Subject: Handling robots for our stacking cells

Hello,

We run stacking cells in other firms' moulding shops. The cells stay ours and our own fitters repair them on site, so every spare and every stopped hour is our cost. For the next cells we need a six-axis robot arm with its stand and a suction tool that stacks plastic blocks of up to 1 kg. We expect to take 1,500 a year and aim to pay no more than 12,000 dollars each, without the control cabinet.

The flange must carry 6 kg, centred up to 70 mm ahead of it and 80 mm off its axis, and bear 180 N there in hard starts and stops. We need 1,422 mm of reach from the waist axis to the wrist centre, ±150° at the waist, 180°/s in the three main axes and 350°/s in the wrist. It should return to a point within ±0.1 mm.

The stand is welded to our steel bed, on an area of 460 by 420 mm. The robot must come off it by four M16 bolts on a 260 mm square, as on our service trolleys. Without stand and tool it may weigh 145 kg, for our hoists. Tools follow ISO 9409-1-40-4-M6. Our cabinet has 200 V three-phase drives and 24 V, and can supply 1.5 kW on average. Air comes on an 8 mm hose.

The cells work three shifts at 5 to 40 °C, in plastic dust and oil mist, but are never hosed down. Moving cables should last 20,000 hours. No axis may sag when the power fails, and after a year switched off the robot must still know its position. One fitter should be able to change any motor on site within two hours. ISO 10218-1 applies.

Regards

The designer's answer:

**What the shoulder has to hold**

The worst pose is the arm stretched level. The links are 614 mm from shoulder to elbow and, from elbow to wrist centre, √(640² + 155²) = 658 mm. With the shoulder 150 mm ahead of the waist axis, that makes 1,422 mm.

I estimate the lower arm at 19 kg, the elbow at 16, the forearm at 9 and the wrist at 3. Their moments about the shoulder are 56, 110, 93 and 39 N m; the load adds 86 and the valve gear 8, about 390 in all. The same sum at the elbow gives about 120 N m. At the wrist, 6 kg acting 183 mm from the wrist centre, with the wrist's own weight, gives 12 N m.

With 180 N in place of the load's weight, these become about 565, 220 and 35 N m. Peak torques must cover them.

**Where the motors go**

The elbow motor could sit low in the turret and work through a rod. That would spare the shoulder 3.3 kg × 9.81 × 0.614 m = 20 N m, only 5% of its rating, but adds a rod, more bearings and a narrower elbow range. The motor sits on the elbow axis.

A flange motor inside the wrist would be 60 mm square, as wide as the wrist itself. So the bending and flange motors lie in the forearm and drive through belts. The roll motor sits behind the elbow.

The lower arm hangs on one side of the turret. A fork would need a second bearing in line; the reducers' own bearings already carry the arm.

**Drives**

| Axis | Motor | Reducer | Rated / peak, N m | °/s |
|---|---|---|---|---|
| Waist | 1 kW | cycloidal, 121:1 | 305 / 915 | 220 |
| Shoulder | 1.3 kW | same | 405 / 1,020 | 200 |
| Elbow | 600 W | cycloidal, 121:1 | 167 / 410 | 220 |
| Roll | 100 W | strain wave, 80:1 | 17.5 / 51 | 410 |
| Bend | 100 W | same | 17 / 50 | 410 |
| Flange | 100 W | strain wave, 50:1 | 7 / 23 | 610 |

The shoulder's 4.2 N m × 121 × 0.8 gives about 405 N m, just above the 390 it holds. The elbow's reducer, rated 167 N m, could not do that job. The waist carries no weight moment, but takes the shoulder's reducer and pinion, so that fitters stock one of each. The three wrist motors are identical for the same reason. At 5,000 rpm the main drives could reach 248°/s. All six motors have spring-applied brakes.

The load 80 mm off the flange axis asks 4.7 N m of the last drive's 7. Bending the wrist turns the flange slightly through the mitre gears; the controller corrects it.

**Castings light above, heavy below**

The base is cast iron: its mass loads no drive. Turret, lower arm, elbow, forearm and wrist are aluminium A356. A welded steel lower arm with 3 mm walls would weigh a quarter more per area than 7 mm of aluminium (3 × 7.85 against 7 × 2.7) and would still need machined hubs.

The lower arm is a box of about 94 by 78 mm. Its two cable windows open the section just where waist starts twist it, so its side walls thicken from about 8 to 14 mm or more there. I estimate 50 to 60 MPa at the waist's peak torque, still to be tested. Sand-cast A356-T6 endures only about 60 MPa of reversals, so the windows' edges must be calculated and thickened to suit.

At 1,500 a year, dies for housings this large would not pay, so they are sand-cast, with 1.2° of draft on most faces and 3 mm of stock on most machined seats. Wrist and waist-motor base are small and simple enough for gravity dies. The two side covers are alike, 3,000 a year, and are die-cast with 2.5 mm walls. Most flat plates are laser-cut; shafts and hubs are turned.

**Keeping the forearm straight**

Hung on the roll reducer alone, the forearm would tilt that unit's small output bearing. A steel shaft therefore runs forward to a crossed-roller bearing in the elbow's nose, 130 mm ahead. A shim of 0.3 to 0.7 mm keeps the two bearings from straining each other.

At the wrist, the bending reducer locates one side. The ball bearing on the other can slide 0.5 mm each way, so heat and tolerances do not load it sideways.

**Stops**

The waist meets a padded steel blade at 171°, one degree past its working range. Shoulder and elbow have polyurethane buffers 2 to 3° past theirs. Each takes about 70 J, but the stretched, loaded arm brings some 230 J at 200°/s: the shoulder needs larger ones. The blade bears the drive's peak and bends in a runaway; it comes off with two M12 screws. Further threads take dogs that limit the first three axes, as ISO 10218-1 calls for.

**Cables through moving joints**

A hollow waist reducer would pass the cables up the middle, but push the motor off the axis and add a gear stage. Instead, two loops roll round the base's pedestal at 116 mm radius. Their legs span 184°, against 171° at the stop.

From the turret's right hood the bundle crosses the shoulder in a 37 mm sleeve, runs up inside the lower arm, and leaves it below the elbow in a second sleeve that ends at a side pocket. Clamps, and a gland at the pocket, grip the bundle itself on each side of both joints. The wrist leads coil round the roll shaft and part at two plugs in the pocket, so either harness can be replaced alone.

Two cables plug into the back of the base, through inlets of different size. A 4.8 Ah battery feeds six encoder counters at 30 µA each: 4.8 / 0.00018 = 26,700 hours. A second battery socket lets the new pack go on before the old one comes off.

**Stand and tool**

The stand is a welded steel box, 410 by 380 mm and 150 high. The valve and ejector sit in a sheet box on the elbow, which keeps the vacuum hose under 1 m. One 30 mm cup has 707 mm²; at 0.6 bar below atmosphere it holds 42 N, four times a block's weight. A rotary union keeps the hose from winding up as the flange turns.

**Assembly and service**

The waist drive goes into the turret, then the base is bolted to it with the harness already tied in. Shoulder reducer, lower arm, elbow and forearm follow; elbow and wrist are built on the bench. Most covers and the tool come last.

Each motor has its own screws and plugs. The roll motor is behind one cap, the other wrist motors behind the side covers. Eight nipples grease the drives and the roll bearing, and three M12 threads take lifting eyebolts.

**Check against the brief**

- Payload 6 kg and 180 N: the peak torques cover both by static calculation; hard starts, which also accelerate the links, are to be tested. The shoulder's 390 of 405 N m at full stretch rests on estimated masses, so it isn't shown until they are summed; if they grow, it needs a stronger drive. Long holds there should use the brake; heating is to be tested.
- Reach: met, 1,422 mm.
- Waist travel: met at ±170°, of ±150° asked, for the drive and inner harness. The outer valve cable runs 960 mm from the floor to its first clip; it is to be tested at both ends, as is the vacuum hose over the full roll.
- Speeds: met, at least 200°/s in the main axes (180 asked) and 410°/s in the wrist (350 asked).
- Repeatability: to be tested.
- Stand area, M16 pattern and tool flange: met, 410 by 380 mm on 460 by 420, M16 on a 260 mm square and M6 on a 40 mm circle.
- Mass: not shown; the 130 kg estimated without stand and tool, of 145 allowed, must be checked by summing the pieces.
- Supply: 200 V, 24 V and 8 mm air hose met. The motors total 3.2 kW, so the 1.5 kW average is to be tested on the real cycle.
- Blocks of 1 kg: the static hold is met; fast moves are to be tested. At full reach, 180°/s pulls a block sideways with 14 N; dry friction (0.5) holds 16 N, but oil much less, so the tool needs more cup area. This cup cannot lift the flange's full 6 kg.
- Dust, oil mist and 5 to 40 °C: the drives have shaft seals and the elbow's covers gaskets, but side covers and connector plate close metal to metal and need gaskets, which aren't in the model yet; to be tested.
- Cable life: missed, and the main weak spot. The sleeve bends to about 54 mm radius at the shoulder and 48 at the elbow, tight for moving cables. I drew them so to keep the loops close to the arm. But a moving cable commonly needs ten times its diameter, so 48 mm suits only 4.8 mm, and the screened encoder cables are thicker. The coil round the roll shaft is tighter still: at one end of the roll its 800 mm make 3.4 turns, of 37 mm radius. Both loops, and the coil with its chamber, must be made wider before release; the model still has them all at these tight sizes. To be worked out are the cables' real diameters, then sleeve lengths and clamp places that keep ten times the thickest one over the whole travel of shoulder and elbow, clear of the arm. The coil needs a larger barrel or another way past the roll axis: wound to 60 mm radius, for a 6 mm cable, its 3.4 turns would open to 2.4 at the other end of the roll, so to 60 × 3.4 / 2.4 = 85 mm, and the chamber has 65. The waist's loops turn back in a U of 62 mm radius at most, which suits 6.2 mm; if the thickest cable is above that, they too must be made wider, with more height in the base. The 20,000 hours are to be tested on the wider loops and coil.
- A year switched off: met, with three years of battery.
- Power failure: every motor has a brake; their holding torque, 390 / 121 = 3.2 N m at the shoulder motor, is to be specified and tested.
- Motor change in two hours: to be tested. The arm needs a prop, not drawn yet, since the brake comes off too.
- ISO 10218-1: to be assessed with the cabinet, once the shoulder has its larger buffers.
- Price: not costed; to judge the 12,000 dollars, parts must be priced at 1,500 a year. Shared reducers and wrist motors, sand castings, laser-cut plates and the lack of a balancer serve it.

design.py (build123d, millimetres) builds the pieces and their assembly, and ends with product, the parts list, where each made piece names the folder of its shop programs. Its other words: bodies: what moves as one, the first standing still; joins: how the copies of a body hold; joints: a tree, each at 0 in the pose drawn; couples: gears, screws, belts and cables; order: each copy with the way it comes from, and how far; show: about six seconds of the product at work; stands: false if it is held, hung or bolted down; mounted: what a wall, door or bench holds; yearly: how many are made in a year; spec: the ratings, loads, sizes and flows of such a product; drives: what moves each axis; tools: tool points with their payload; harnesses: wires and cables with their ends, holds and runs, cut to length. Part 1 of 6:

FILE: design.py
"""Six-axis handling robot, 6 kg payload and 1422 mm reach, on its plinth, with a valve box and a suction tool.

Each link has its own frame: X forward, Y to the robot's left, Z up, with the lower arm upright and the forearm level.
"""
import itertools
import math
from dataclasses import dataclass, replace
from functools import cache

from build123d import *


# ---------------------------------------------------------------- how sizes are written
X, Y, Z = Vector(1, 0, 0), Vector(0, 1, 0), Vector(0, 0, 1)
PITCH = {3: 0.5, 4: 0.7, 5: 0.8, 6: 1, 8: 1.25, 10: 1.5, 12: 1.75, 14: 2, 16: 2, 20: 1.5, 40: 1.5}  # ISO 261; M20 and M40 as for glands, EN 60423
CLEARANCE = {3: 3.4, 4: 4.5, 5: 5.5, 6: 6.6, 8: 9, 10: 11, 12: 13.5, 14: 15.5, 16: 18}  # ISO 273
COUNTERBORE = {3: 6.5, 4: 8, 5: 10, 6: 11}  # DIN 974-1
SCREW_HEADS = {3: (5.5, 2.5), 4: (7, 3), 5: (8.5, 4), 6: (10, 5), 8: (13, 6), 10: (16, 8), 12: (18, 10), 14: (21, 12), 16: (24, 14)}  # ISO 4762: head, key
DRAFT, STOCK = 1.2, 3  # castings' draft and machining stock
LEAD_IN, FINE_EDGE = 0.5, 0.3  # chamfers at seats and spigots, and on the wrist's small pieces
SLIP, PRESS = 0.04, 0.012  # a spigot is so much under its bore, and a ball bearing's seat (N7) under its ring
CLAMP_GAP = 0.2  # stays open under a piece that clamps a ring, so that its screws press on the ring
GASKET_T, GASKET_GAP = 1, 0.8  # a flat gasket, and what its cover squeezes it to


@dataclass
class Holes:
    """Like holes: their mouths, the way out of the metal, size and depth. kind: drilled, reamed or tapped; sunk: depth of a counterbore; run: the drill's depth, where it goes on past a thread or a reamed seat."""
    at: list
    out: Vector
    d: float
    depth: float
    kind: str = "drilled"
    through: bool = True
    sunk: float = 0
    sunk_d: float = 0
    run: float = 0


@dataclass
class Bore:
    """A stepped bore from a face: (diameter, depth), or (diameter, depth, SEAT) where something fits in it."""
    face: Plane
    steps: list


SEAT = "H7"


def facing(out, x=0, y=0, z=0):
    """The plane through a point that looks along an axis."""
    return Plane((x, y, z), x_dir=Y if abs(Vector(out).X) > 1e-6 else X, z_dir=out)


def even(count, first=0):
    return [first + k * 360 / count for k in range(count)]


def polar(radius, angle):
    return radius * math.cos(math.radians(angle)), radius * math.sin(math.radians(angle))


def swung(u, v, angle):
    return tuple(Vector(u, v).rotate(Axis.Z, angle))[:2]


def radial(axis, radius, angle, height):
    """The plane that looks outward from a cylinder round an axis."""
    return Plane(axis.from_local_coords((*polar(radius, angle), height)), x_dir=axis.z_dir, z_dir=axis.from_local_coords(polar(1, angle)) - axis.origin)


def circle_of(diameter, angles):
    return [polar(diameter / 2, angle) for angle in angles]


def grid_of(us, vs):
    return [(u, v) for u in us for v in vs]


def oblong(u0, u1, v0, v1, radius=0):
    """Corners of a rectangle; a corner's third figure is its radius."""
    return [(u0, v0, radius), (u1, v0, radius), (u1, v1, radius), (u0, v1, radius)]


def centred(width, height, radius=0):
    return oblong(-width / 2, width / 2, -height / 2, height / 2, radius)


def both_sides(corners):
    """An outline from its half above the first axis."""
    return corners + [(c[0], -c[1], *c[2:]) for c in reversed(corners)]


def drilled(face, spots, d, depth, kind="drilled", through=True):
    return Holes([face.from_local_coords(spot) for spot in spots], face.z_dir, d, depth, kind, through)


def tapped(face, spots, size, depth, through=False):
    return drilled(face, spots, size, depth, "tapped", through)


def reamed(face, spots, d, depth, through=False):
    return drilled(face, spots, d, depth, "reamed", through)


def pin_seats(face, spots, d, depth, wall):
    """Drilled through a wall and reamed part of the way: the step stops the pin."""
    return replace(reamed(face, spots, d, depth, through=True), run=wall)


def cleared(face, spots, size, depth, sunk=0):
    """Clearance holes for screws of that size."""
    holes = drilled(face, spots, CLEARANCE[size], depth)
    holes.sunk, holes.sunk_d = sunk, COUNTERBORE[size] if sunk else 0
    return holes


def grease_port(face, run, size=6):
    """A short thread for a nipple or a plug, and the drilling behind it."""
    return replace(tapped(face, [(0, 0)], size, size + 1, through=True), run=run)


def spot_faces(holes, d, depth):
    """Flat seats at the mouths of holes, so deep in the cast skin."""
    return [Bore(facing(holes.out, *at).offset(depth), [(d, depth)]) for at in holes.at]


# ---------------------------------------------------------------- axes and pose
PLINTH_H = 150
J2_X, J2_Z, ARM_L, J4_Z, FOREARM_L, FLANGE_X = 150, 450, 614, 155, 640, 95
POSE = {"J1": -15, "J2": 6, "J3": 49, "J4": 96, "J5": 18, "J6": -12}
RANGE = {"J1": (-170, 170), "J2": (-90, 155), "J3": (-160, 85), "J4": (-180, 180), "J5": (-135, 135), "J6": (-360, 360)}
WAIST_STOP_AT, SHOULDER_STOP_AT, ELBOW_STOP_AT = 171, (-93, 158), (-162, 87)  # where the buffers touch, beyond the controller's limits
STOP_PAD, PAD_T = centred(18, 12, 2), 4  # rubber pads on the stop of J1

BASE = Pos(0, 0, PLINTH_H) * Rot(0, 0, -90)
TURRET = BASE * Rot(0, 0, POSE["J1"])
ARM = TURRET * Pos(J2_X, 0, J2_Z) * Rot(0, POSE["J2"], 0)
ELBOW = ARM * Pos(0, 0, ARM_L) * Rot(0, POSE["J3"], 0)
FOREARM = ELBOW * Pos(FOREARM_L, 0, J4_Z) * Rot(POSE["J4"], 0, 0)
WRIST = FOREARM * Rot(0, POSE["J5"], 0)
HAND = WRIST * Rot(POSE["J6"], 0, 0)


# ---------------------------------------------------------------- bought drives
@dataclass(frozen=True)
class Motor:
    """AC servo motor: the flange's face at z = 0, the shaft toward -z; frame, brake and encoder end at their figures."""
    side: int
    brake_side: int
    pilot: int
    bolt_circle: int
    bolt: int
    flange: int
    frame: int
    brake: int
    encoder: int
    encoder_d: int
    shaft_d: int
    shoulder: int
    shaft_end: float
    end_screw: int
    key: tuple  # DIN 6885: width, length, depth in the shaft, depth in the hub
    bearing: tuple  # bore, outside, width
    plugs: tuple  # power, encoder

    @property
    def bolts(self):
        return circle_of(self.bolt_circle, even(4, 45))

    @property
    def key_at(self):
        return -(self.shoulder + self.shaft_end) / 2


MAIN_MOTOR = Motor(side=100, brake_side=96, pilot=95, bolt_circle=115, bolt=6, flange=10, frame=108, brake=140, encoder=174, encoder_d=72,
                   shaft_d=19, shoulder=3, shaft_end=22, end_screw=5, key=(6, 14, 3.5, 2.8), bearing=(25, 52, 15), plugs=("M23 6", "M12 8"))  # J1
SHOULDER_MOTOR = replace(MAIN_MOTOR, side=126, brake_side=108, pilot=110, bolt_circle=145, bolt=8, flange=12, frame=98, brake=136, encoder=170)
ELBOW_MOTOR = Motor(side=80, brake_side=76, pilot=70, bolt_circle=90, bolt=6, flange=8, frame=90, brake=122, encoder=150, encoder_d=60,
                    shaft_d=14, shoulder=3, shaft_end=22, end_screw=4, key=(5, 14, 3, 2.3), bearing=(20, 42, 12), plugs=("M17 6", "M12 8"))
WRIST_MOTOR = Motor(side=60, brake_side=58, pilot=50, bolt_circle=70, bolt=4, flange=6, frame=42, brake=60, encoder=82, encoder_d=40,
                    shaft_d=8, shoulder=10, shaft_end=22.5, end_screw=3, key=(2, 6, 1.2, 1), bearing=(12, 28, 8), plugs=("Micro-Fit 2x3", "Micro-Fit 2x4"))
MOTOR_PILOT_H, ENCODER_FLUTES = 3, 16
J1_SOCKET_LIFT, J1_SOCKET_SHIFT = 20, (3, 5)  # its angled sockets are swivelled up, so that the plugs come off over the turret's wall
ROUND_PLUGS = {"M23 6": (23, 12), "M17 6": (17, 10), "M12 8": (12, 9)}  # thread and its length; 28, 14 and 2 A a pin
FLAT_PLUGS = {"Micro-Fit 2x3": (10.1, 7.1), "Micro-Fit 2x4": (13.1, 7.1)}


@dataclass(frozen=True)
class Cycloid:
    """Two-stage cycloidal reducer: heights from the carrier's output face toward the motor."""
    motor: Motor
    motor_face: int
    flange_d: int
    flange: tuple
    pilot: int
    case: tuple
    case_circle: int
    case_bolt: int
    carrier_d: int
    spigot: int
    carrier_circle: int
    carrier_bolt: int
    gears: tuple
    module: float
    teeth: tuple  # pinion, planet
    seal: tuple  # DIN 3760 on the pinion's hub: bore, outside, width
    hub_cone: float  # length of the cone at the hub's lower edge
    relief_lift: int  # from the floor of the pinion's bore to its relief groove

    @property
    def flange_t(self):
        return self.flange[1] - self.flange[0]

    @property
    def crank_r(self):
        return self.module * sum(self.teeth) / 2

    @property
    def case_bolts(self):
        return circle_of(self.case_circle, even(16, 11.25))

    @property
    def carrier_bolts(self):
        return circle_of(self.carrier_circle, [side + step for side in (90, 270) for step in (-32, 0, 32)])

    @property
    def dowel(self):
        return circle_of(self.carrier_circle, [180])

    @property
    def grease_way(self):
        return circle_of(self.carrier_circle, [0])


MAIN = Cycloid(MAIN_MOTOR, motor_face=115, flange_d=190, flange=(22, 46), pilot=160, case=(8, 65), case_circle=175, case_bolt=8, carrier_d=128, spigot=50,
               carrier_circle=88, carrier_bolt=14, gears=(66, 76), module=1.5, teeth=(12, 36), seal=(32, 47, 7), hub_cone=8, relief_lift=3)  # RV-40E size, J1 and J2
THIRD = Cycloid(ELBOW_MOTOR, motor_face=102, flange_d=145, flange=(18, 38), pilot=123, case=(6, 53), case_circle=134, case_bolt=6, carrier_d=100, spigot=32,
                carrier_circle=68, carrier_bolt=10, gears=(54, 62), module=1, teeth=(14, 42), seal=(25, 37, 7), hub_cone=3.5, relief_lift=0)  # RV-20E size, J3
CYCLOID_PINS, CYCLOID_RATIO, SPIGOT_H, CRANK_FOOT, O_RING = 40, 121, 4, 14, 2
PINION_SHIFT, BACKLASH, PINION_FLOOR, PINION_ROOM = 0.4, 0.1, 4, 2  # the carrier is relieved so far round the pinion's teeth
PINION_RELIEF_W, PINION_RELIEF_R = 3, 0.5  # a groove low in the pinion's bore, where the keyway and the ground seat run out
PINION_CONE_D, SHAFT_END_ROOM = 20, 0.5  # the hub rises from this diameter as a cone, which clears the hob and leads the seal's lip on; below the groove the bore is free of the shaft
DOWEL_D, DOWEL_L, SHANK_OVER = 6, 16, 0.016  # diamond pins, whose p6 shanks are so much over their holes
DIAMOND_LAND, DIAMOND_FLANK, DIAMOND_PLAY = 1, 30, 0.02  # a spigot centres, so the pin beside it only clocks: its diamond head bears on two lands, and is free toward the spigot
GREASE_RING, GREASE_PLUG = 8, (6, 8)  # the O-ring round a carrier's grease way, and the screw that shuts a grease outlet
SEAL_WASHER = {4: (4.5, 7, 1), 5: (5.7, 9, 1)}  # bonded seals under the pinions' screws


def grease_ring_seat(unit, face):
    return Bore(face.shift_origin(face.from_local_coords(unit.grease_way[0])), [(GREASE_RING + 2 * O_RING + 0.2, 0.75 * O_RING)])


@dataclass(frozen=True)
class Wave:
    """Flat strain-wave unit with a crossed-roller output bearing: heights from its input face."""
    flange_d: int
    flange: int
    body_d: int
    bolt_circle: int
    bolt_angles: tuple
    spline_d: int
    output_d: int
    output_circle: int
    output_angles: tuple
    output_bolt: int
    ports: tuple  # angles of the grease holes in its case: inlet, vent

    @property
    def port_at(self):
        return self.flange + 4.5

    @property
    def output_pins(self):
        return circle_of(self.output_circle, even(2))

    @property
    def bolts(self):
        return circle_of(self.bolt_circle, self.bolt_angles)

    @property
    def output_bolts(self):
        return circle_of(self.output_circle, self.output_angles)


WAVE_20 = Wave(flange_d=79, flange=8, body_d=63, bolt_circle=71, bolt_angles=(*even(4, 15), *even(4, 75)), spline_d=51,
               output_d=38, output_circle=27, output_angles=tuple(even(6, 30)), output_bolt=4, ports=(135, 315))  # J4 and J5, 24 N m rated and 51 at a start
WAVE_17 = Wave(flange_d=73, flange=7, body_d=56, bolt_circle=65, bolt_angles=(45, 90, 135, 225, 270, 315), spline_d=44,
               output_d=46, output_circle=38, output_angles=tuple(even(8, 22.5)), output_bolt=3, ports=(247.5, 67.5))  # J6, 11 N m rated and 23 at a start
WAVE_RACE = (16, 21)
WAVE_RECESS_D, GENERATOR_HUB_D = 64, 11  # the size 20 unit centres what is screwed to its input face in a recess
WAVE_BODY, WAVE_L, WAVE_BORE, WAVE_BOLT, WAVE_PILOT_H, HUB_L = 23, 26, 14, 4, 2, 13
WAVE_RATIO = {"J4": 80, "J5": 80, "J6": 50}
WAVE_PORT_D, OUTPUT_PIN_D, OUTPUT_PIN_L = 3, 4, 10  # two diamond pins clock the outputs of J4 and J5, and back up the friction of their screws (12.9, 3.5 N m)
OUTPUT_PIN_SEAT = 4.7  # each is pressed in until its chamfer meets the end of the reamed seat

# Bearings and lip seals: bore, outside, width
ROLL_BEARING, FORK_BEARING = (60, 90, 13), (55, 72, 9)  # RB6013, 6811
MITRE_BEARING, INPUT_BEARING, PILOT_BEARING = (10, 19, 5), (8, 19, 6), (6, 13, 5)  # 6800-2RS, 698, 686
ROLL_SEAL, FLANGE_SEAL, INPUT_SEAL, MITRE_SEAL = (70, 85, 7), (62, 75, 7), (12, 16, 3), (12, 16, 3)
LIP_GRIP = 0.3  # a free lip is this much under its shaft's radius
SEAL_TRACK = (INPUT_BEARING[0], INPUT_SEAL[0], INPUT_SEAL[2])  # a hard ring between the J5 input's bearing and its pulley
INPUT_SHIM = (INPUT_BEARING[0], 14, 0.5)  # DIN 988, on the J5 input shaft's collar: picked from 0.2 to 1.1, so that the shaft has up to 0.1 of end play between its two bearings
THRUST_RING = (8, 13, 3)  # a hard ring between each mitre shaft's outer bearing and the hub that is screwed against it

# ---------------------------------------------------------------- plinth and base
PLINTH_X, PLINTH_W, PLINTH_TOP, PLINTH_WALL = (-245, 165), 380, 20, 10
PLINTH_SIDE_L, PLINTH_END_L = PLINTH_X[1] - PLINTH_X[0] - 4, PLINTH_W - 2 * PLINTH_WALL - 4
ANCHORS, ANCHOR_WASHER, SPRING_WASHER = grid_of((-130, 130), (-130, 130)), (17, 30, 3), (16.2, 27.4, 3.5)
PLINTH_HOLES = tapped(facing(Z), ANCHORS, 16, PLINTH_TOP, through=True)

FOOT_SIDE, FOOT_H, FOOT_CORNER, ANCHOR_SEAT, ANCHOR_SEAT_D = 300, 24, 20, 22, 32
DRUM_R, DRUM_TOP, DRUM_WALL, FLOOR_Z = 146, 177, 8, 14
PEDESTAL_R, PEDESTAL_TOP, PEDESTAL_POCKET_R, PEDESTAL_UNDER = 70, 75, 60, 53
BOX_BACK, BOX_Z, BOX_STOCK = -243, (10, 145), 4.5
BOX_PLAN = both_sides([(-90, 96, 0), (-150, 96, 14), (-184, 140, 14), (BOX_BACK - BOX_STOCK, 140, 0)])
BOX_ROOM_PLAN = both_sides([(-90, 86, 0), (-156, 86, 14), (-182, 118, 14), (BOX_BACK - 2 * STOCK, 118, 0)])
BOX_ROOM_Z = (24, 130)
BOX_PORTS, BOX_PORT_D, BOX_COVER_T = grid_of([-209], (-100, 100)), 22, 2  # spare cable ports under blanking plates
BOX_COVER, BOX_COVER_SCREWS = centred(42, 40, 6), grid_of((-15, 15), (-14, 14))
BOX_PADS = [oblong(x - 23, x + 23, y - 22, y + 22, 8) for x, y in BOX_PORTS] + [oblong(-236, -120, -50, 50, 8)]
DATUM_PADS = centred(64, FOOT_SIDE + 5, 2)
BOX_PAD_TOP = 149
J1_AXIS = facing(Z, z=PEDESTAL_TOP)
ANCHOR_HOLES = cleared(facing(-Z), ANCHORS, 16, FOOT_H)
ANCHOR_SEATS = [Bore(facing(Z, x, y, FOOT_H), [(ANCHOR_SEAT_D, FOOT_H - ANCHOR_SEAT)]) for x, y in ANCHORS]
LOCATING_HOLES = reamed(facing(-Z), [(132, 100), (132, -100), (-100, 132), (-100, -132)], 12, FOOT_H, through=True)
PEDESTAL_BORE = Bore(J1_AXIS, [(MAIN.spigot, SPIGOT_H + 1, SEAT)])
PEDESTAL_HOLES = cleared(facing(-Z, z=PEDESTAL_UNDER), MAIN.carrier_bolts, MAIN.carrier_bolt, PEDESTAL_TOP - PEDESTAL_UNDER + STOCK)
PEDESTAL_SEATS = spot_faces(PEDESTAL_HOLES, 23, STOCK)
PEDESTAL_DOWEL = reamed(J1_AXIS, MAIN.dowel, DOWEL_D, DOWEL_L / 2)
JACK_HOLES = tapped(J1_AXIS.offset(STOCK), circle_of(MAIN.carrier_circle, (-26, 26, 154, 206)), 8, PEDESTAL_TOP - PEDESTAL_UNDER + 2 * STOCK, through=True)  # to press the reducer off; plugged from below
DRAIN_CIRCLE = 240
DRAIN_HOLES = drilled(facing(-Z), circle_of(DRAIN_CIRCLE, even(4, 45)), 6.8, FLOOR_Z)
DRAIN_GROOVE_W, DRAIN_GROOVE_H, DRAIN_GROOVES = 8, 3, circle_of(DRAIN_CIRCLE, (45, -45))  # in the sole, from each front drain past the rear one to the back edge
PEDESTAL_RING_SEAT = grease_ring_seat(MAIN, J1_AXIS)
BOX_TOP, BOX_ROOF = facing(Z, z=BOX_PAD_TOP), BOX_PAD_TOP - BOX_ROOM_Z[1]
BOX_PORT_HOLES = drilled(BOX_TOP, BOX_PORTS, BOX_PORT_D, BOX_ROOF)
BOX_COVER_HOLES = tapped(BOX_TOP, [(x + u, y + v) for x, y in BOX_PORTS for u, v in BOX_COVER_SCREWS], 4, 8)
GROUND_HOLE = tapped(facing(Z, z=FOOT_H), [(-109, -118)], 5, 12)  # for the cell's earth strap

# Old grease leaves J1 through the carrier, down a rib under the pedestal, and forward under the floor to a plug in the foot's edge
OUTLET_X, OUTLET_Z, OUTLET_PLUG = MAIN.grease_way[0][0], 10, 12
OUTLET_RIB, OUTLET_SWELL = oblong(OUTLET_X - 10, PEDESTAL_R, -10, 10, 8), [(-24, FLOOR_Z - 1), (24, FLOOR_Z - 1), (6, FLOOR_Z + 6, 10), (-6, FLOOR_Z + 6, 10)]
OUTLET_WAY = drilled(J1_AXIS, MAIN.grease_way, 6.8, PEDESTAL_TOP - OUTLET_Z + 3, through=False)
OUTLET_PORT = replace(grease_port(facing(X, FOOT_SIDE / 2, 0, OUTLET_Z), FOOT_SIDE / 2 - OUTLET_X - 2, OUTLET_PLUG), depth=16, through=False)

# Earth points: a bare seat, a ring terminal, a toothed washer and an M4 screw
EARTH_LUG_T, EARTH_WASHER, EARTH_SEAT = 0.8, (4.3, 8, 1.2), (14, 1.5)
EARTH_PAD, EARTH_PAD_TOP = oblong(-112, -88, -30, 30, 8), 30  # keeps the base's three above the floor and the box's sill
FLOOR_EARTH_HOLES = tapped(facing(Z, z=EARTH_PAD_TOP - EARTH_SEAT[1]), grid_of([-100], (-18, 0, 18)), 4, 8)
FLOOR_EARTH_SEATS = spot_faces(FLOOR_EARTH_HOLES, *EARTH_SEAT)

# The waist's stop: a steel T on the connector box, whose padded nose the turret's lug meets flat on either side. Its blade bears the drive's peak;
# a runaway bends it at 14 to 21 kN, half of what breaks the lug, so that it takes up 355 J in 8 degrees and is then renewed
LUG_SPAN, LUG_HALF, WAIST_STOP_T, BLADE_HALF, STOP_FOOT_X, STOP_FOOT_HALF = (149, 167), 16, 20, 11, (-234, -200), 48
WAIST_STOP_SCREWS = grid_of([sum(STOP_FOOT_X) / 2], (-35, 35))
WAIST_STOP_PLAN = both_sides([(*swung(LUG_SPAN[0] - 1, LUG_HALF + PAD_T, WAIST_STOP_AT), 1), (*swung(LUG_SPAN[1] + 4, LUG_HALF + PAD_T, WAIST_STOP_AT), 0), (STOP_FOOT_X[1], BLADE_HALF, 4),
                              (STOP_FOOT_X[1], STOP_FOOT_HALF, 4), (STOP_FOOT_X[0], STOP_FOOT_HALF, 6)])
WAIST_STOP_HOLES = cleared(facing(Z, z=WAIST_STOP_T), WAIST_STOP_SCREWS, 12, WAIST_STOP_T)
REAR_LIFT_SPOT = (sum(STOP_FOOT_X) / 2, 0)
REAR_LIFT_HOLE = tapped(facing(Z, z=WAIST_STOP_T), [REAR_LIFT_SPOT], 12, WAIST_STOP_T, through=True)  # the third eyebolt of a lift
REAR_LIFT_RELIEF = drilled(BOX_TOP, [REAR_LIFT_SPOT], CLEARANCE[12], 3, through=False)  # takes the tip of a DIN 580 eyebolt's 20.5 shank, so that its collar seats
J1_STOP_HOLES = tapped(BOX_TOP, WAIST_STOP_SCREWS, 12, BOX_ROOF, through=True)

# Connector plate, seen from behind
PANEL = Plane((BOX_BACK, 0, 77), x_dir=-Y, z_dir=-X)
PANEL_SIZE, PANEL_T = (272, 130), 4
PANEL_SCREWS = grid_of((-128, -64, 64, 128), (-59.5, 59.5))
BOX_HOLES = tapped(PANEL, PANEL_SCREWS, 5, 11)


@dataclass(frozen=True)
class Inlet:
    """A heavy-duty bulkhead connector: its place, cut-out, flange and the pitch of its screws."""
    at: tuple
    cut: tuple
    flange: tuple
    pitch: tuple

    @property
    def ears(self):
        return [corner[:2] for corner in centred(*self.pitch)]


ENCODER_INLET = Inlet(at=(-17, 0), cut=(36, 66), flange=(43, 93), pitch=(32, 83))  # size 10B with sockets
POWER_INLET = Inlet(at=(36, 0), cut=(36, 86), flange=(43, 113), pitch=(32, 103))  # size 16B with pins: neither cable fits the other's inlet
INLETS = (ENCODER_INLET, POWER_INLET)
BASE_USER_SOCKET, BASE_AIR_INLET, EARTH_SPOT = (88, 28), (88, -8), (88, -38)
HATCH_AT, HATCH, HATCH_WINDOW, HATCH_SCREWS = (-80, 0), centred(80, 104, 4), centred(58, 96, 2), grid_of((-34, 34), (-40, 40))  # battery and board come out on it, still plugged in
BOARD_AT, BOARD_SIZE, BOARD_T, BOARD_SCREWS, STANDOFF_L = (0, 24), (56, 44), 1.6, grid_of((-23, 23), (-17, 17)), 10
BOARD_SOCKETS = {"J1": (-13, -12), "J2": (10, -12), "J3": (-14, 12)}  # pin 1 of the two battery sockets and of the encoders' socket
BATTERY_AT, BATTERY_SIZE, BATTERY_EARS = (0, -26), (54, 18, 32), [(0, -14), (0, 14)]
PANEL_FACE = facing(Z, z=PANEL_T)
PANEL_SOCKET_HOLES = tapped(PANEL_FACE, [(inlet.at[0] + a, inlet.at[1] + b) for inlet in INLETS for a, b in inlet.ears], 4, PANEL_T, through=True)
PANEL_HATCH_HOLES = tapped(PANEL_FACE, [(HATCH_AT[0] + a, HATCH_AT[1] + b) for a, b in HATCH_SCREWS], 4, PANEL_T, through=True)
PANEL_EARTH_HOLE = tapped(facing(-Z), [(EARTH_SPOT[0], -EARTH_SPOT[1])], 4, PANEL_T, through=True)
HATCH_BOARD_HOLES = tapped(PANEL_FACE, [(BOARD_AT[0] + a, BOARD_AT[1] + b) for a, b in BOARD_SCREWS], 3, PANEL_T, through=True)
HATCH_BATTERY_HOLES = tapped(PANEL_FACE, [(BATTERY_AT[0] + a, BATTERY_AT[1] + b) for a, b in BATTERY_EARS], 3, PANEL_T, through=True)
USER_SOCKET_D, AIR_UNION_D, BULKHEAD_L, UNION_L = 20, 14, 14, 18  # bulkhead threads
LOCK_NUTS, LOCK_NUT_T, INSERT_DEPTH, EAR_T, BOARD_HOLE = {20: 24, 14: 17}, 4, 14, 3, 3.2

# ---------------------------------------------------------------- turret
RING_R, RING_Z, COLLAR_R, COLLAR_TOP, COLLAR_FRONT, SIDE_Y, SIDE_WALL = 168, (180, 198), 142, 262, 84, 80, 12
TURRET_SEAT_Z, SPIGOT_R = 146, 99
TURRET_FOOT = [(0, TURRET_SEAT_Z - STOCK), (SPIGOT_R, TURRET_SEAT_Z - STOCK), (SPIGOT_R + 1, RING_Z[0]), (RING_R, RING_Z[0], 4),
               (RING_R, RING_Z[1], 5), (COLLAR_R, RING_Z[1], 4), (COLLAR_R, COLLAR_TOP, 12), (0, COLLAR_TOP)]
TURRET_WELL = [(0, 130), (77, 130), (77, 156), (82, 160), (82, 193, 8), (0, 193)]  # round the J1 motor base
CABLE_TUNNEL, TUNNEL_PLAN = [(102, 155), (134, 155), (134, 250, 8), (90, 250, 8), (90, 182, 8), (102, 170)], oblong(-150, -30, -68, 68, 0)
TUNNEL_WINDOW = oblong(-104, -52, 212, 248, 12)
MOTOR_BAY, BAY_TOP = both_sides([(54, 54, 14), (-78, 54, 45)]), PEDESTAL_TOP + MAIN.motor_face + MAIN_MOTOR.encoder + 12
FRONT_WINDOW, FRONT_WINDOW_X = oblong(-24, 24, 208, 236, 5), 100
SHOULDER_R, SHOULDER_Y, NECK_FOOT, NECK_BACK = 117, (-57, 18), (138, 236), 50
NECK_FRONT_VIEW = [(-70, 220), (100, 220), (100, 256), (SHOULDER_Y[1], 350, 150), (SHOULDER_Y[1], 600), (-70, 600)]
NECK_ROOM_SIDE, NECK_ROOM_Y = [(40, 212), (88, 212, 6), (88, 250, 6), (132, 250, 6), (190, 332, 4), (120, 332, 20), (40, 372)], (-46, 10)
FLARE_ROOM_SIDE, FLARE_ROOM_Y = [(42, 214), (86, 214, 6), (86, 252, 6), (130, 252, 6), (155, 286, 4), (42, 286)], (0, 58)
LEDGE_Z, LEDGE_HALF = (237, 263), 163
LEDGE_SIDE, CORE_DRAFT = oblong(COLLAR_FRONT + 1, 137, *LEDGE_Z, 6), 0.6
LEDGE_BLOCK, LEDGE_BLOCK_TOP = oblong(COLLAR_FRONT + 4, 112, -112, -50, 5), 280
RIB_TOP = 405
RIB_SIDE, RIB_Y = [(-121, 244), (-121, 284, 30), (-28, 372, 20), (-28, RIB_TOP, 4), (48, RIB_TOP), (104, 328, 30), (122, 250)], (-70, -54)
STOP_FACE, STOP_SPAN = 30, (100, 132)  # the block's two end faces are radial, so many degrees from the top
SHOULDER_STOP = [(x, z, r) for z, x, r in both_sides([(*polar(STOP_SPAN[0], STOP_FACE), 0), (*polar(STOP_SPAN[1], STOP_FACE), 3), (120, 26, 4), (146, 26, 4)])]  # about J2
DRUM_LUG, DRUM_LUG_AT, DRUM_LUG_HALF = oblong(SHOULDER_R - 6, SHOULDER_R + 9, -6, 6, 2), 52, 8  # takes the J2 zero mark
SHOULDER_STOP_Y, SHOULDER_STOP_CLEAR, TURRET_PARTING = -108, 104, -42
WAIST_LUG, WAIST_LUG_Z = oblong(*LUG_SPAN, -LUG_HALF, LUG_HALF, 3), 157
HOOD_SIDE = [(-116, 204, 14), (78, 204, 14), (78, 294, 14), (22, 350, 14), (-16, 350, 24), (-116, 262, 20)]
J2_Y = -82  # the carrier's face
J2_AXIS = facing(Y, J2_X, J2_Y, J2_Z)
J1_SEAT = facing(-Z, z=TURRET_SEAT_Z)
J1_BORE = Bore(J1_SEAT, [(MAIN.pilot, 15, SEAT)])
J1_CASE_HOLES = tapped(J1_SEAT, MAIN.case_bolts, MAIN.case_bolt, 19)
DOG_HOLES = tapped(facing(-Z, z=RING_Z[0]), circle_of(310, even(24, 7.5))[1:-1], 6, RING_Z[1] - RING_Z[0], through=True)  # for dogs that limit J1
HOOD_SCREWS, HOOD_BOSS_WAYS = [(-30, 322), (66, 250), (-30, 216)], (130, 0, 270)  # each boss runs out to the nearest wall
HOOD_SEATS = {side: facing(side * Y, y=side * SIDE_Y) for side in (-1, 1)}
HOOD_SEAT_HOLES = {side: tapped(seat, [(x, -side * z) for x, z in HOOD_SCREWS], 6, 15) for side, seat in HOOD_SEATS.items()}

# Cable hoods, each from its seat outward
HOOD_DEPTH, HOOD_WALL, HOOD_EDGE, HOOD_BOSS_D, HOOD_GRIP = 96, 5, 10, 21, 55
HOOD_OUTLET, HOOD_OUTLET_Y, HOOD_SLOPE, HOOD_MOUTH_D = (50, 322), 136, 45, 56
HOOD_BEVEL = (36, 30)  # takes off the lower outer edge: its height and depth
HOOD_WEEP_HOLE = drilled(facing(-Y, 20, HOOD_SIDE[0][1], 9), [(0, 0)], 6.8, HOOD_WALL + 1)  # what gets past the sleeve runs out here, below the tunnel's sill
CONDUIT_D, CONDUIT_BORE, GLAND_THREAD, GLAND_BORE, GLAND_D, GLAND_L = 37, 36, 40, 34, 45, 16  # every plug passes the thread of a split gland
INSERT_BORE, GLAND_INSERT = 19, (-8, 3)  # slit rubber inserts squeeze the 20 mm bundle itself, just past each cuff of its loose sleeves
CLAMP_SIZE, CLAMP_L, CLAMP_PITCH, CLAMP_SLIT, CLAMP_SUNK = (62, 42), 28, 48, 1, 6  # hinged clamps, which their screws draw shut on a cuff and an insert
CLAMP_XS = (-CLAMP_PITCH / 2, CLAMP_PITCH / 2)
CLAMP_SCREW_HOLES = cleared(facing(Y, y=CLAMP_SIZE[1] / 2), grid_of(CLAMP_XS, [0]), 5, CLAMP_SIZE[1], sunk=CLAMP_SUNK)
HOOD_CLAMP_AT, CLAMP_SPACER = (-12, 260), (5.3, 14, 30)  # deep in the right hood, so that a long stretch of the harness shares the bend of J2
HOOD_CLAMP_HOLES = tapped(HOOD_SEATS[-1], [tuple(Vector(HOOD_CLAMP_AT) + Vector(swung(0, x, HOOD_SLOPE))) for x in CLAMP_XS], 5, 16)


def reducer_seat(unit, axis, face):
    """The stepped bore and the tapped ring for a cycloidal reducer's case, from a face at that height on its axis."""
    mouth, floor = (Plane(axis.offset(h).origin, axis.x_dir, -axis.z_dir) for h in (face, unit.flange[1]))
    steps = [(unit.flange_d + 1, unit.flange[1] - face), (unit.pilot, unit.case[1] + 1 - face, SEAT)]
    return Bore(mouth, steps), tapped(floor, unit.case_bolts, unit.case_bolt, 2 * unit.case_bolt + 3)


def motor_seat(unit, motor, face):
    """The pilot, the seal's seat and the four threads for a main motor."""
    steps = [(motor.pilot, MOTOR_PILOT_H + 1, SEAT), (unit.seal[1], SEAL_SEAT_DEPTH, SEAT), (unit.seal[0] + 4, MOTOR_WALL + 1)]
    return Bore(face, steps), tapped(face, motor.bolts, motor.bolt, motor.bolt + 8)


MOTOR_WALL, SEAL_SEAT_DEPTH = 26, 12
J2_BORE, J2_CASE_HOLES = reducer_seat(MAIN, J2_AXIS, SHOULDER_Y[0] - J2_Y)
J2_MOTOR_BORE, J2_MOTOR_HOLES = motor_seat(MAIN, SHOULDER_MOTOR, J2_AXIS.offset(MAIN.motor_face))
J2_PAD, SHOULDER_EDGE = [(-65, -81, 30), (65, -81, 30), (65, 65, 22), (-65, 65, 22)], 25
COUPLER_ROOM = 9  # from a nipple's axis to a motor's flank: a grease gun's coupler is 15 across
J2_GREASE_HOLE = grease_port(J2_MOTOR_BORE.face.shift_origin(J2_MOTOR_BORE.face.origin + Z * (SHOULDER_MOTOR.side / 2 + COUPLER_ROOM)), MOTOR_WALL + 3)
J2_DOG_HOLES = tapped(facing(-Y, J2_X, SHOULDER_Y[0], J2_Z), circle_of(215, range(-105, 46, 30)), 6, 12)  # for dogs that limit J2
TOWER_HOLE = drilled(facing(-Y, J2_X, SHOULDER_STOP_Y, J2_Z), [(-9, 135)], 8, TURRET_PARTING - SHOULDER_STOP_Y)
TOWER_THREAD = tapped(facing(-Y, J2_X, SHOULDER_STOP_Y, J2_Z), [(-3, 116)], 5, 9)
RIB_HOLES = tapped(facing(-Y, y=RIB_Y[0]), [(-74, 317), (-14, 377), (32, 361)], 5, 9)  # for the user's cable clamps
RIB_BOLT_HOLE, RIB_BOLT_PROUD = tapped(facing(Z, z=RIB_TOP), [(-10, sum(RIB_Y) / 2)], 8, 16), 10
LIFT_HOLES = tapped(facing(Z, z=LEDGE_Z[1]), grid_of([111], (-146, 146)), 12, LEDGE_Z[1] - LEDGE_Z[0], through=True)  # for DIN 580 eyebolts
COLLAR_HOLE = tapped(radial(Plane.XY, COLLAR_R, -45, 220), [(0, 0)], 8, 12)  # a spare thread, blanked by a screw

# J1 motor base, from the reducer's flange up
DISH_H, DISH_RIM = MAIN.motor_face - MAIN.flange[1], TURRET_SEAT_Z - PEDESTAL_TOP - MAIN.flange[1]
DISH_ROOM_D, DISH_SPIGOT_H, DISH_TOP_D, DISH_LID, DISH_PILOT_H = 140, 12, 150, 21, MAIN.case[1] - MAIN.flange[1] + 1
DISH_BORE, DISH_MOTOR_HOLES = motor_seat(MAIN, MAIN_MOTOR, facing(Z, z=DISH_H))
DISH_HOLES = cleared(facing(Z, z=DISH_RIM), MAIN.case_bolts, MAIN.case_bolt, DISH_RIM)
DISH_INLET = tapped(DISH_BORE.face, [(-MAIN_MOTOR.side / 2 - COUPLER_ROOM, -31)], 6, DISH_LID, through=True)  # for grease

# ---------------------------------------------------------------- lower arm
ARM_OUT, ARM_IN, ARM_WALL = -190, -112, 7
J3_Y = -85  # the carrier's face
ARM_FRONT_VIEW = [(-90, -20), (-124, -20), (-132, 30, 20), (ARM_OUT, 92, 90), (ARM_OUT, 440, 120), (-123, 562, 30), (-116, 620),
                  (-88, 620), (-88, 500, 60), (ARM_IN, 420, 200), (ARM_IN, 80, 10), (-90, 60)]  # y, z
ARM_SIDE_VIEW = both_sides([(-20, 80), (32, 80, 30), (112, 48, 150), (460, 46, 300), (595, 65, 30), (620, 65)])  # z, x: the beam flares into both hubs
# The walls swell from 7 to 14 and more toward both windows, where the section is open and every start of J1 twists it
ARM_ROOM_FRONT_VIEW = [(-119, 40), (-134, 40), (-177, 92, 60), (-177, 123, 5), (ARM_OUT + ARM_WALL, 131, 5), (ARM_OUT + ARM_WALL, 387, 10), (-176, 402, 20), (-176, 440, 100),
                       (-128, 530, 6), (-102, 530, 6), (-102, 498, 60), (-125, 425, 150), (-125, 390, 30), (ARM_IN - ARM_WALL, 365, 30)]
ARM_ROOM_SIDE_VIEW = both_sides([(30, 33), (140, 33, 30), (170, 39, 30), (370, 39, 30), (425, 26, 30), (540, 26)])
ARM_EDGE, ARM_ROOM_EDGE, WINDOW_EDGE = 10, 4, 5
LOWER_HUB = [(0, -63), (101, -63), (101, -97, 4), (94, -100, 3), (86, -128, 12), (0, -128)]  # radius, y
UPPER_HUB = [(0, -70), (79, -70), (79, -90, 3), (71, -93, 3), (66, -120, 8), (0, -120)]
LOWER_RECESS, UPPER_RECESS = (61, -110), (49, -105)  # radius, y of the screws' seat
LOWER_WINDOW, UPPER_WINDOW, WINDOW_FLOOR = both_sides([(38, 32, 10), (108, 32, 30)]), both_sides([(420, 24, 23), (512, 24, 18)]), -126  # z, x
MARK_PAD, UPPER_MARK_PAD, UPPER_MARK_X = oblong(-126, -90, 4, 32, 6), oblong(-106, -90, 536, 552, 4), (40, 66)  # y, z: they take the zero marks of J2 and J3
ELBOW_BLOCK = {reach: oblong(-108, -68, 460, top, 4) for reach, top in ((-46, 506), (34, 493))}  # x: y, z; the two halves of the block that backs the horn of J3
ARM_J2, ARM_J3 = facing(Y, y=J2_Y), Plane((0, J3_Y, ARM_L), x_dir=Z, z_dir=Y)
CLAMP_PLATE_ZS, CLAMP_PLATE_T, CLAMP_SETBACK = (140, 378), 5, 66  # two plates carry the arm's clamps well back from its windows
CLAMP_PLATE, CLAMP_PLATE_WINDOW = oblong(-30, 30, -6, CLAMP_SETBACK + CLAMP_L / 2, 5), oblong(-17, 17, 8, CLAMP_SETBACK - CLAMP_L / 2, 8)
CLAMP_PLATE_HOLES = tapped(facing(Z, z=CLAMP_PLATE_T), grid_of(CLAMP_XS, (0, CLAMP_SETBACK)), 5, CLAMP_PLATE_T, through=True)
CLAMP_HOLES = cleared(facing(-Y, y=ARM_OUT), grid_of(CLAMP_XS, CLAMP_PLATE_ZS), 5, ARM_WALL + 1, sunk=1.5)
ARM_EARTH_HOLE = tapped(facing(-Y, y=ARM_IN - ARM_WALL + EARTH_SEAT[1]), [(20, 76)], 4, 8)  # reached through the lower window
ARM_EARTH_SEATS = spot_faces(ARM_EARTH_HOLE, *EARTH_SEAT)
HUB_BOSS_D, HUB_BOSS_H = 30, 9  # in the middle of the upper recess
HUB_SCREW_SEAT = Bore(facing(-Y, -73, LOWER_HUB[-1][1] - 1, -8), [(16, 8)])  # a spare thread behind the lower recess, blanked by a sunk screw
HUB_SCREW_HOLE = tapped(HUB_SCREW_SEAT.face.offset(-HUB_SCREW_SEAT.steps[0][1]), [(0, 0)], 8, 14)
SEAT_RING_T, SEAT_RINGS = 5, {MAIN: (58, 112), THIRD: (46, 89)}  # steel rings spread the carrier screws' preload to 165 MPa or less on the casting

BUFFER_D, BUFFER_L, BUFFER_STUD = 30, 20, (8, 10)  # takes up about 70 J at half its length


@dataclass
class Horn:
    """A lug beside a hub, with a buffer on each flank. The buffers' faces are radial, so that they meet their stops squarely: their angles from the arm's top, and their radius."""
    axis: Plane
    faces: tuple
    radius: int

    @property
    def flanks(self):
        return list(zip((BUFFER_L, -BUFFER_L), self.faces))

    def corners(self, span):
        return [(*swung(r, *flank), 3) for flank, reach in zip(self.flanks, (span, span[::-1])) for r in reach]

    @property
    def seats(self):
        at = self.axis.from_local_coords
        return [Plane(at(swung(self.radius, *flank)), x_dir=Y, z_dir=self.axis.origin - at(swung(0, *flank))) for flank in self.flanks]


SHOULDER_HORN = Horn(Plane((0, -89, 0), x_dir=Z, z_dir=Y), (STOP_FACE - SHOULDER_STOP_AT[0], 360 - STOP_FACE - SHOULDER_STOP_AT[1]), 118)
ELBOW_HORN = Horn(Plane((0, -70, ARM_L), x_dir=Z, z_dir=Y), (170, 213), 100)
HORN_HALF, HORN_SPAN = 16, (84, 136)
ELBOW_HORN_SECTION = [(85, -32), (118, -32), (118, BUFFER_D / 2, 15), (85, BUFFER_D / 2, 10)]  # radius, height: rounded to pass the elbow's barrel
BUFFER_SEATS = SHOULDER_HORN.seats + ELBOW_HORN.seats
BUFFER_HOLES = [tapped(seat, [(0, 0)], BUFFER_STUD[0], BUFFER_STUD[1] + 2) for seat in BUFFER_SEATS]


def hub_features(unit, axis, hub, recess):
    """What is machined at one end of the lower arm: the skirt and pilot inside, the screws' seat outside, the holes."""
    skirt, thick = hub[0][1] - axis.origin.Y, axis.origin.Y - recess[1]
    heads = unit.flange[0] - unit.case_bolt - 2
    inside = Bore(axis.offset(skirt), [(unit.flange_d + 1, skirt - heads), (unit.pilot + 4, skirt - unit.case[0] + 2), (unit.carrier_d + 4, skirt), (unit.spigot, skirt + SPIGOT_H + 1, SEAT)])
    seat = Plane(axis.offset(-thick).origin, axis.x_dir, -axis.z_dir)
    return {"inside": inside, "outside": Bore(seat.offset(STOCK), [(2 * recess[0] - 8, STOCK)]), "screws": cleared(seat, unit.carrier_bolts, unit.carrier_bolt, thick),
            "dowel": reamed(axis, unit.dowel, DOWEL_D, DOWEL_L / 2), "grease": tapped(seat, unit.grease_way, 6, thick, through=True), "ring": grease_ring_seat(unit, axis)}


LOWER_END, UPPER_END = hub_features(MAIN, ARM_J2, LOWER_HUB, LOWER_RECESS), hub_features(THIRD, ARM_J3, UPPER_HUB, UPPER_RECESS)

# ---------------------------------------------------------------- elbow housing and J4
ELBOW_R, ELBOW_Y, J3_BOSS_R = 83, (-64, 8), 60
BARREL_BACK, BARREL_FRONT, BARREL_R, NOSE_R = 22, 196, 72, 75
BARREL = [(0, BARREL_BACK - STOCK), (BARREL_R, BARREL_BACK - STOCK), (BARREL_R, 181, 6), (NOSE_R, 186, 6), (NOSE_R, BARREL_FRONT + STOCK), (0, BARREL_FRONT + STOCK)]
WEB_SIDE, WEB_Y = [(30, -20), (52, -60), (172, 56, 20), (172, 150), (30, 150)], (-52, 12)
WEB_ROOM_SIDE = [(92, -10, 4), (164, 60, 12), (164, 125), (66, 125), (66, 62, 6), (86, 30, 60)]
POCKET_SIDE, POCKET_ROOT, POCKET_Y, BLEND = oblong(85, 175, 69, 211, 18), oblong(76, 178, 66, 229, 18), -152, 5
POCKET_ROOM, POCKET_BOSSES, POCKET_BOSS_L = oblong(96, 164, 80, 200, 26), [oblong(x - 9, x + 9, 139, 171, 6) for x in (95, 165)], 20
POCKET_WALL, POCKET_FLOOR_Y = 11, -10  # behind the screws' rim the core follows the outside, so that the corners freeze with the walls
SEAM_BAR, SEAM_BAR_L = oblong(90, 170, 148, 162), 10  # backs the gasket under the seam of the two plates
POCKET_LEDGE, POCKET_LEDGE_Y = oblong(68, 92, 186, 207, 4), -138
STOP_RIB_Y, STOP_RIB_R, STOP_RIB_WAIST, ANVIL_T = -85, 117, 101, 24  # a rib round the drum, with an anvil at each end that takes a buffer's whole face
ANVIL_LEAN = ELBOW_HORN.axis.origin.Y * math.tan(math.radians(DRAFT))

STOP_RIB = [(*swung(r, side * back, 90 + stop - face), *edge) for side, stop, face in zip((1, -1), ELBOW_STOP_AT[::-1], ELBOW_HORN.faces)
            for r, back, *edge in [(J3_BOSS_R, ANVIL_LEAN), (STOP_RIB_R, ANVIL_LEAN, 3), (STOP_RIB_R, ANVIL_T, 8), (*polar(STOP_RIB_WAIST, 20), 6)][::side]]
TOP_PAD_SIDE, TOP_PAD_HALF, TOP_PAD_Z = (62, 170), 28, 233
J4_MOTOR_X, J4_FLANGE_T, BULKHEAD_T, CHAMBER_R, CHAMBER_FRONT, BACK_ROOM_R = 30, 10, 12, 65, 174, 59
J4_UNIT_X = J4_MOTOR_X + J4_FLANGE_T
BULKHEAD_X, J4_OUTPUT_X = J4_UNIT_X + WAVE_20.flange, J4_UNIT_X + WAVE_L
ROLL_BEARING_X, ROLL_SHOULDER_D = BARREL_FRONT - 1 - ROLL_BEARING[2], 82
J3_AXIS, J4_AXIS = facing(Y, y=J3_Y), facing(X, z=J4_Z)
J3_BORE, J3_CASE_HOLES = reducer_seat(THIRD, J3_AXIS, ELBOW_Y[0] - J3_Y)
J3_MOTOR_BORE, J3_MOTOR_HOLES = motor_seat(THIRD, ELBOW_MOTOR, J3_AXIS.offset(THIRD.motor_face))
J3_GREASE_HOLE = tapped(J3_MOTOR_BORE.face, [(-49, 0)], 6, MOTOR_WALL, through=True)
BARREL_BACK_FACE, BULKHEAD_FACE = facing(-X, BARREL_BACK, 0, J4_Z), facing(-X, BULKHEAD_X, 0, J4_Z)
J4_UNIT_BORE = Bore(BULKHEAD_FACE.offset(STOCK), [(WAVE_20.flange_d + 5, STOCK), (WAVE_20.body_d, STOCK + BULKHEAD_T + 1, SEAT)])
J4_UNIT_HOLES = tapped(BULKHEAD_FACE, WAVE_20.bolts, WAVE_BOLT, BULKHEAD_T, through=True)
J4_FLANGE_HOLES = cleared(facing(Z, z=J4_FLANGE_T), WAVE_20.bolts, WAVE_BOLT, J4_FLANGE_T, sunk=4.5)
J4_FLANGE_THREADS = tapped(facing(Z, z=J4_FLANGE_T), WRIST_MOTOR.bolts, WRIST_MOTOR.bolt, J4_FLANGE_T, through=True)
J4_LEAD_HOLE = drilled(BULKHEAD_FACE.offset(STOCK), [(-50.5, 0)], 15, BULKHEAD_T + STOCK)
J4_PORTS = [grease_port(radial(J4_AXIS, BARREL_R, angle, J4_UNIT_X + WAVE_20.port_at), BARREL_R - WAVE_20.body_d / 2 + 1) for angle in WAVE_20.ports]
WEB_HOLES = tapped(facing(-Y, y=WEB_Y[0]), grid_of((98, 122), [50]), 6, ARM_WALL, through=True)  # for the user's cable clamp
LEDGE_SCREW_SEATS = [Bore(facing(Z, 75.5, y, POCKET_LEDGE[2][1]), [(8, 3.5)]) for y in (-130, -86)]  # two more threads for the user, blanked by screws
LEDGE_SCREW_HOLES = Holes([seat.face.offset(-seat.steps[0][1]).origin for seat in LEDGE_SCREW_SEATS], Z, 4, 9, "tapped", through=False)
STOP_RIB_HOLE = tapped(facing(-Y, y=STOP_RIB_Y), [polar(92, 52)], 6, 12)  # for a dog that limits J3
ROLL_PORT_ANGLES = (180, 0)  # grease inlet and vent, over the two oil holes of the roll bearing's outer ring
ROLL_PORTS = [grease_port(radial(J4_AXIS, NOSE_R, angle, ROLL_BEARING_X + ROLL_BEARING[2] / 2), NOSE_R - ROLL_BEARING[1] / 2 + 1) for angle in ROLL_PORT_ANGLES]
ROLL_BORE = Bore(J4_AXIS.offset(BARREL_FRONT), [(ROLL_BEARING[1], BARREL_FRONT - ROLL_BEARING_X, SEAT), (ROLL_SHOULDER_D, BARREL_FRONT - CHAMBER_FRONT + 1)])
RETAINER_T, RETAINER_SCREWS = 10, circle_of(106, even(8, 22.5))
NOSE_HOLES = tapped(ROLL_BORE.face, RETAINER_SCREWS, 5, 14)
RETAINER_HOLES = cleared(facing(Z, z=RETAINER_T), RETAINER_SCREWS, 5, RETAINER_T, sunk=5.5)
CAP_R, CAP_L, CAP_WALL, CAP_EDGE, CAP_RIB_L, CAP_RIB_R, CAP_SCREW_R, CAP_ANGLES = 60, 80, 4, 16, 45, 6.5, 66, even(3)
CAP_FLANGE_R, CAP_FLANGE_T = 71, 5  # gives its gasket a land of 12
CAP_SCREWS = circle_of(2 * CAP_SCREW_R, CAP_ANGLES)
CAP_SEAT_HOLES = tapped(BARREL_BACK_FACE, CAP_SCREWS, 5, 12)
CAP_HOLES = cleared(facing(Z, z=CAP_RIB_L), CAP_SCREWS, 5, CAP_RIB_L)
POCKET_FACE, POCKET_PLATE_T, POCKET_SEAM = facing(-Y, y=POCKET_Y), 5, (154.5, 155.5)
POCKET_PLATE = [(88, 72, 15), (172, 72, 15), (172, POCKET_SEAM[0], 2), (88, POCKET_SEAM[0], 2)]
SOCKET_PLATE = [(88, POCKET_SEAM[1], 2), (172, POCKET_SEAM[1], 2), (172, 208, 15), (88, 208, 15)]
POCKET_GASKET = POCKET_PLATE[:2] + SOCKET_PLATE[2:]  # one gasket under both plates and their seam
POCKET_GASKET_WINDOWS = [[(96, 80, 26), (164, 80, 26), (164, 139, 4), (96, 139, 4)], [(104, 162, 4), (156, 162, 4), (156, 198, 12), (104, 198, 12)]]
POCKET_SCREWS, SOCKET_PLATE_SCREWS = (grid_of((98, 162), zs) for zs in ((82, 146), (164, 198)))
POCKET_GLAND, POCKET_SOCKET, POCKET_AIR = (119, 110), (121, 180), (152, 122)
POCKET_HOLES, SOCKET_PLATE_HOLES = (tapped(POCKET_FACE, spots, 5, 13) for spots in (POCKET_SCREWS, SOCKET_PLATE_SCREWS))
POCKET_GLAND_HOLE = tapped(facing(Z, z=POCKET_PLATE_T), [POCKET_GLAND], GLAND_THREAD, POCKET_PLATE_T, through=True)

# J4 shaft, from the unit's output, and its hub, from the bearing's back
SHIM_T = 0.5  # on the shaft's flange: picked from 0.3 to 0.7 by one depth gauging from the roll bearing's shoulder, so that this bearing and the unit's own do not strain each other
SHAFT_L, SHAFT_D, SHAFT_BORE, SHAFT_FLOOR, SHAFT_FLANGE, SHAFT_SPIGOT = ROLL_BEARING_X - J4_OUTPUT_X - SHIM_T, 44, 36, 6, (68, 8), (41, 4)
SHAFT_SLOT, SHAFT_SLOT_W, SHAFT_SLOT_DEPTH, SLOT_GUARD_T = (70, 92), 24, 10, 1
SHAFT_SLOT_FACE = Plane((SHAFT_D / 2, 0, 0), x_dir=Z, z_dir=X)
SHAFT_SCREWS = circle_of(51, even(6, 30))
SHAFT_FLOOR_HOLES = cleared(facing(-Z), WAVE_20.output_bolts, WAVE_20.output_bolt, SHAFT_FLOOR)
SHAFT_PIN_HOLES = pin_seats(facing(-Z), WAVE_20.output_pins, OUTPUT_PIN_D, OUTPUT_PIN_SEAT, SHAFT_FLOOR)
SHAFT_FLANGE_HOLES = tapped(facing(Z, z=SHAFT_L), SHAFT_SCREWS, 4, SHAFT_FLANGE[1], through=True)
ROLL_HUB_FLANGE, ROLL_HUB_D, ROLL_HUB_SPIGOT = (25, 35), 128, 70
FOREARM_SCREWS, FOREARM_DOWEL = circle_of(114, even(6, 30)), circle_of(114, [0])
ROLL_HUB_HOLES = cleared(facing(Z, z=ROLL_HUB_FLANGE[1] + SPIGOT_H), SHAFT_SCREWS, 4, ROLL_HUB_FLANGE[1] + SPIGOT_H, sunk=6)
ROLL_HUB_THREADS = tapped(facing(Z, z=ROLL_HUB_FLANGE[1]), FOREARM_SCREWS, 6, ROLL_HUB_FLANGE[1] - ROLL_HUB_FLANGE[0], through=True)
ROLL_HUB_DOWEL = reamed(facing(Z, z=ROLL_HUB_FLANGE[1]), FOREARM_DOWEL, DOWEL_D, ROLL_HUB_FLANGE[1] - ROLL_HUB_FLANGE[0], through=True)

# ---------------------------------------------------------------- forearm, about the wrist centre
ROOT_X, ROOT_R, TUBE_R, TUBE_WALL = (-433, -407), 73, 46, 6
THROAT_R = 36  # between the tube and the motors' room
ROOT_SEAT_X = ROLL_BEARING_X + ROLL_HUB_FLANGE[1] - FOREARM_L
BODY_BACK, BODY_R, BODY_HALF = -268, 51, 55  # the covers' outline runs round BODY_BACK and the wrist centre
TUBE_PAD, TUBE_PAD_HALF = oblong(-385, -300, -48, 48, 3), 13
TUBE_RIB, TUBE_RIB_HALF = oblong(ROOT_X[1] - 4, BODY_BACK - 40, -5, 5), TUBE_R + 3
TUBE_PAD_HOLES = [tapped(facing(side * Z).offset(TUBE_PAD[2][1]), grid_of((-346, -332), [0]), 4, 7) for side in (-1, 1)]  # for the user's hose clips
TUBE_BOSSES = [oblong(-354, -324, side * 34, side * TUBE_R, 3) for side in (-1, 1)]  # inside the tube: they keep those holes blind
FORK_HALF, FORK_BOSS_R, FORK_BOSS_Y, FORK_BEARING_Y = 47, 45, 34, 38  # the fork's cast faces stand 3 or more off the wrist
FORK_GAP = [(80, -70), (80, 70), (-132, 70), (-82, 0, 20), (-132, -70)]
DECK_Y, DECK_T, DECK_RECESS = 46, 8, oblong(-301, -112, -36, 36, 11)
MOTOR_ROOM, MOTOR_WINDOW = oblong(-304, -118, -45, 45, 30), (66, 64)
TIE_MOUNT, TIE_MOUNT_SLOT, TIE_MOUNT_STEM = (12, 10, 12), oblong(-2.5, 2.5, 7, 9), (6, 7, 0.1)  # a pair on the inside of a deck, behind the plugs of each motor
TIE_MOUNT_SPOTS = {"J5": grid_of([-291], (-20.5, 20.5)), "J6": grid_of([-203], (-27, 27))}  # by the belt whose deck carries them
BELT_PITCH, BELT_W, BELT_T, PULLEY_TEETH = 5, 9, 1.7, 20  # HTD 5M
BELT_L = {"J5": 425, "J6": 600}
MOTOR_X = {joint: -(length - BELT_PITCH * PULLEY_TEETH) / 2 for joint, length in BELT_L.items()}
SIDE = {"J5": facing(-Y), "J6": facing(Y)}  # each belt's side, from the forearm's middle outward
STAND_OFF = {"J5": SEAL_TRACK[2], "J6": 0}  # the J5 belt's whole drive stands further out, by the room of its shaft seal
COVER_SCREWS = [(BODY_BACK - 44, 0), (44, 0), *grid_of((-191, -77), (-44, 44))]
PLATE_SIZE, PLATE_T, PLATE_SCREWS, PLATE_TRAVEL = (96, 68), 4, grid_of((-39, 39), (-20, 20)), 4
PLATE_HOLES = tapped(facing(Z, z=PLATE_T), WRIST_MOTOR.bolts, WRIST_MOTOR.bolt, PLATE_T, through=True)
COVER_SEAT_HOLES = {joint: tapped(side.offset(BODY_HALF), COVER_SCREWS, 5, 12) for joint, side in SIDE.items()}
DECK_HOLES = {joint: tapped(side.offset(DECK_Y + STAND_OFF[joint]), [(MOTOR_X[joint] + u, v) for u, v in PLATE_SCREWS], 4, DECK_T + 2) for joint, side in SIDE.items()}
DECK_EARTH_HOLE = tapped(SIDE["J5"].offset(DECK_Y + STAND_OFF["J5"]), [(-292, 0)], 4, 7)
TIE_MOUNT_HOLES = {joint: drilled(side.offset(DECK_Y + STAND_OFF[joint]), TIE_MOUNT_SPOTS[joint], TIE_MOUNT_STEM[0], DECK_T + STAND_OFF[joint]) for joint, side in SIDE.items()}
J5_OUTPUT_Y = 24
J5_UNIT_Y = J5_OUTPUT_Y + WAVE_L
PULLEY_Y = DECK_Y + WRIST_MOTOR.shoulder
CHEEK_T = BODY_HALF - FORK_BOSS_Y
FORK_FLOAT = 0.5  # the fork bearing's outer ring slides so far each way between two shoulders: the reducer alone locates the wrist
# The reducer is centred by its body, in a seat that is bored through the bearing's; with its gasket that seat shuts the case's grease holes
CHEEK_BORES = {"J5": Bore(SIDE["J5"].offset(BODY_HALF), [(WAVE_20.flange_d + 0.6, BODY_HALF - J5_UNIT_Y + WAVE_20.flange), (WAVE_20.body_d, CHEEK_T + 1, SEAT)]),
               "J6": Bore(SIDE["J6"].offset(BODY_HALF), [(FORK_BEARING[1] + PRESS, BODY_HALF - FORK_BEARING_Y + FORK_FLOAT, SEAT), (WAVE_20.body_d + 2, CHEEK_T + 1)])}
J5_UNIT_HOLES = tapped(SIDE["J5"].offset(J5_UNIT_Y - WAVE_20.flange), WAVE_20.bolts, WAVE_BOLT, J5_UNIT_Y - WAVE_20.flange - FORK_BOSS_Y, through=True)
ROOT_BORE = Bore(facing(-X, ROOT_X[0]), [(ROLL_HUB_D + 2, ROOT_SEAT_X - ROOT_X[0]), (ROLL_HUB_SPIGOT, ROOT_SEAT_X - ROOT_X[0] + SPIGOT_H + 1, SEAT)])
ROOT_FACE, ROOT_FACE_D, ROOT_CUT = facing(X, -412), 102, 6  # back-faced for the screws' heads
ROOT_HOLES = cleared(ROOT_FACE, FOREARM_SCREWS, 6, ROOT_FACE.origin.X - ROOT_SEAT_X)
ROOT_SEAT = facing(-X, ROOT_SEAT_X)
ROOT_DOWEL = reamed(ROOT_SEAT, FOREARM_DOWEL, DOWEL_D, DOWEL_L / 2)
COVER_H, COVER_LIP, COVER_TOP_R, COVER_WALL, COVER_SEAT, COVER_NOTCH = 25, 8, 33, 2.5, 6, 13
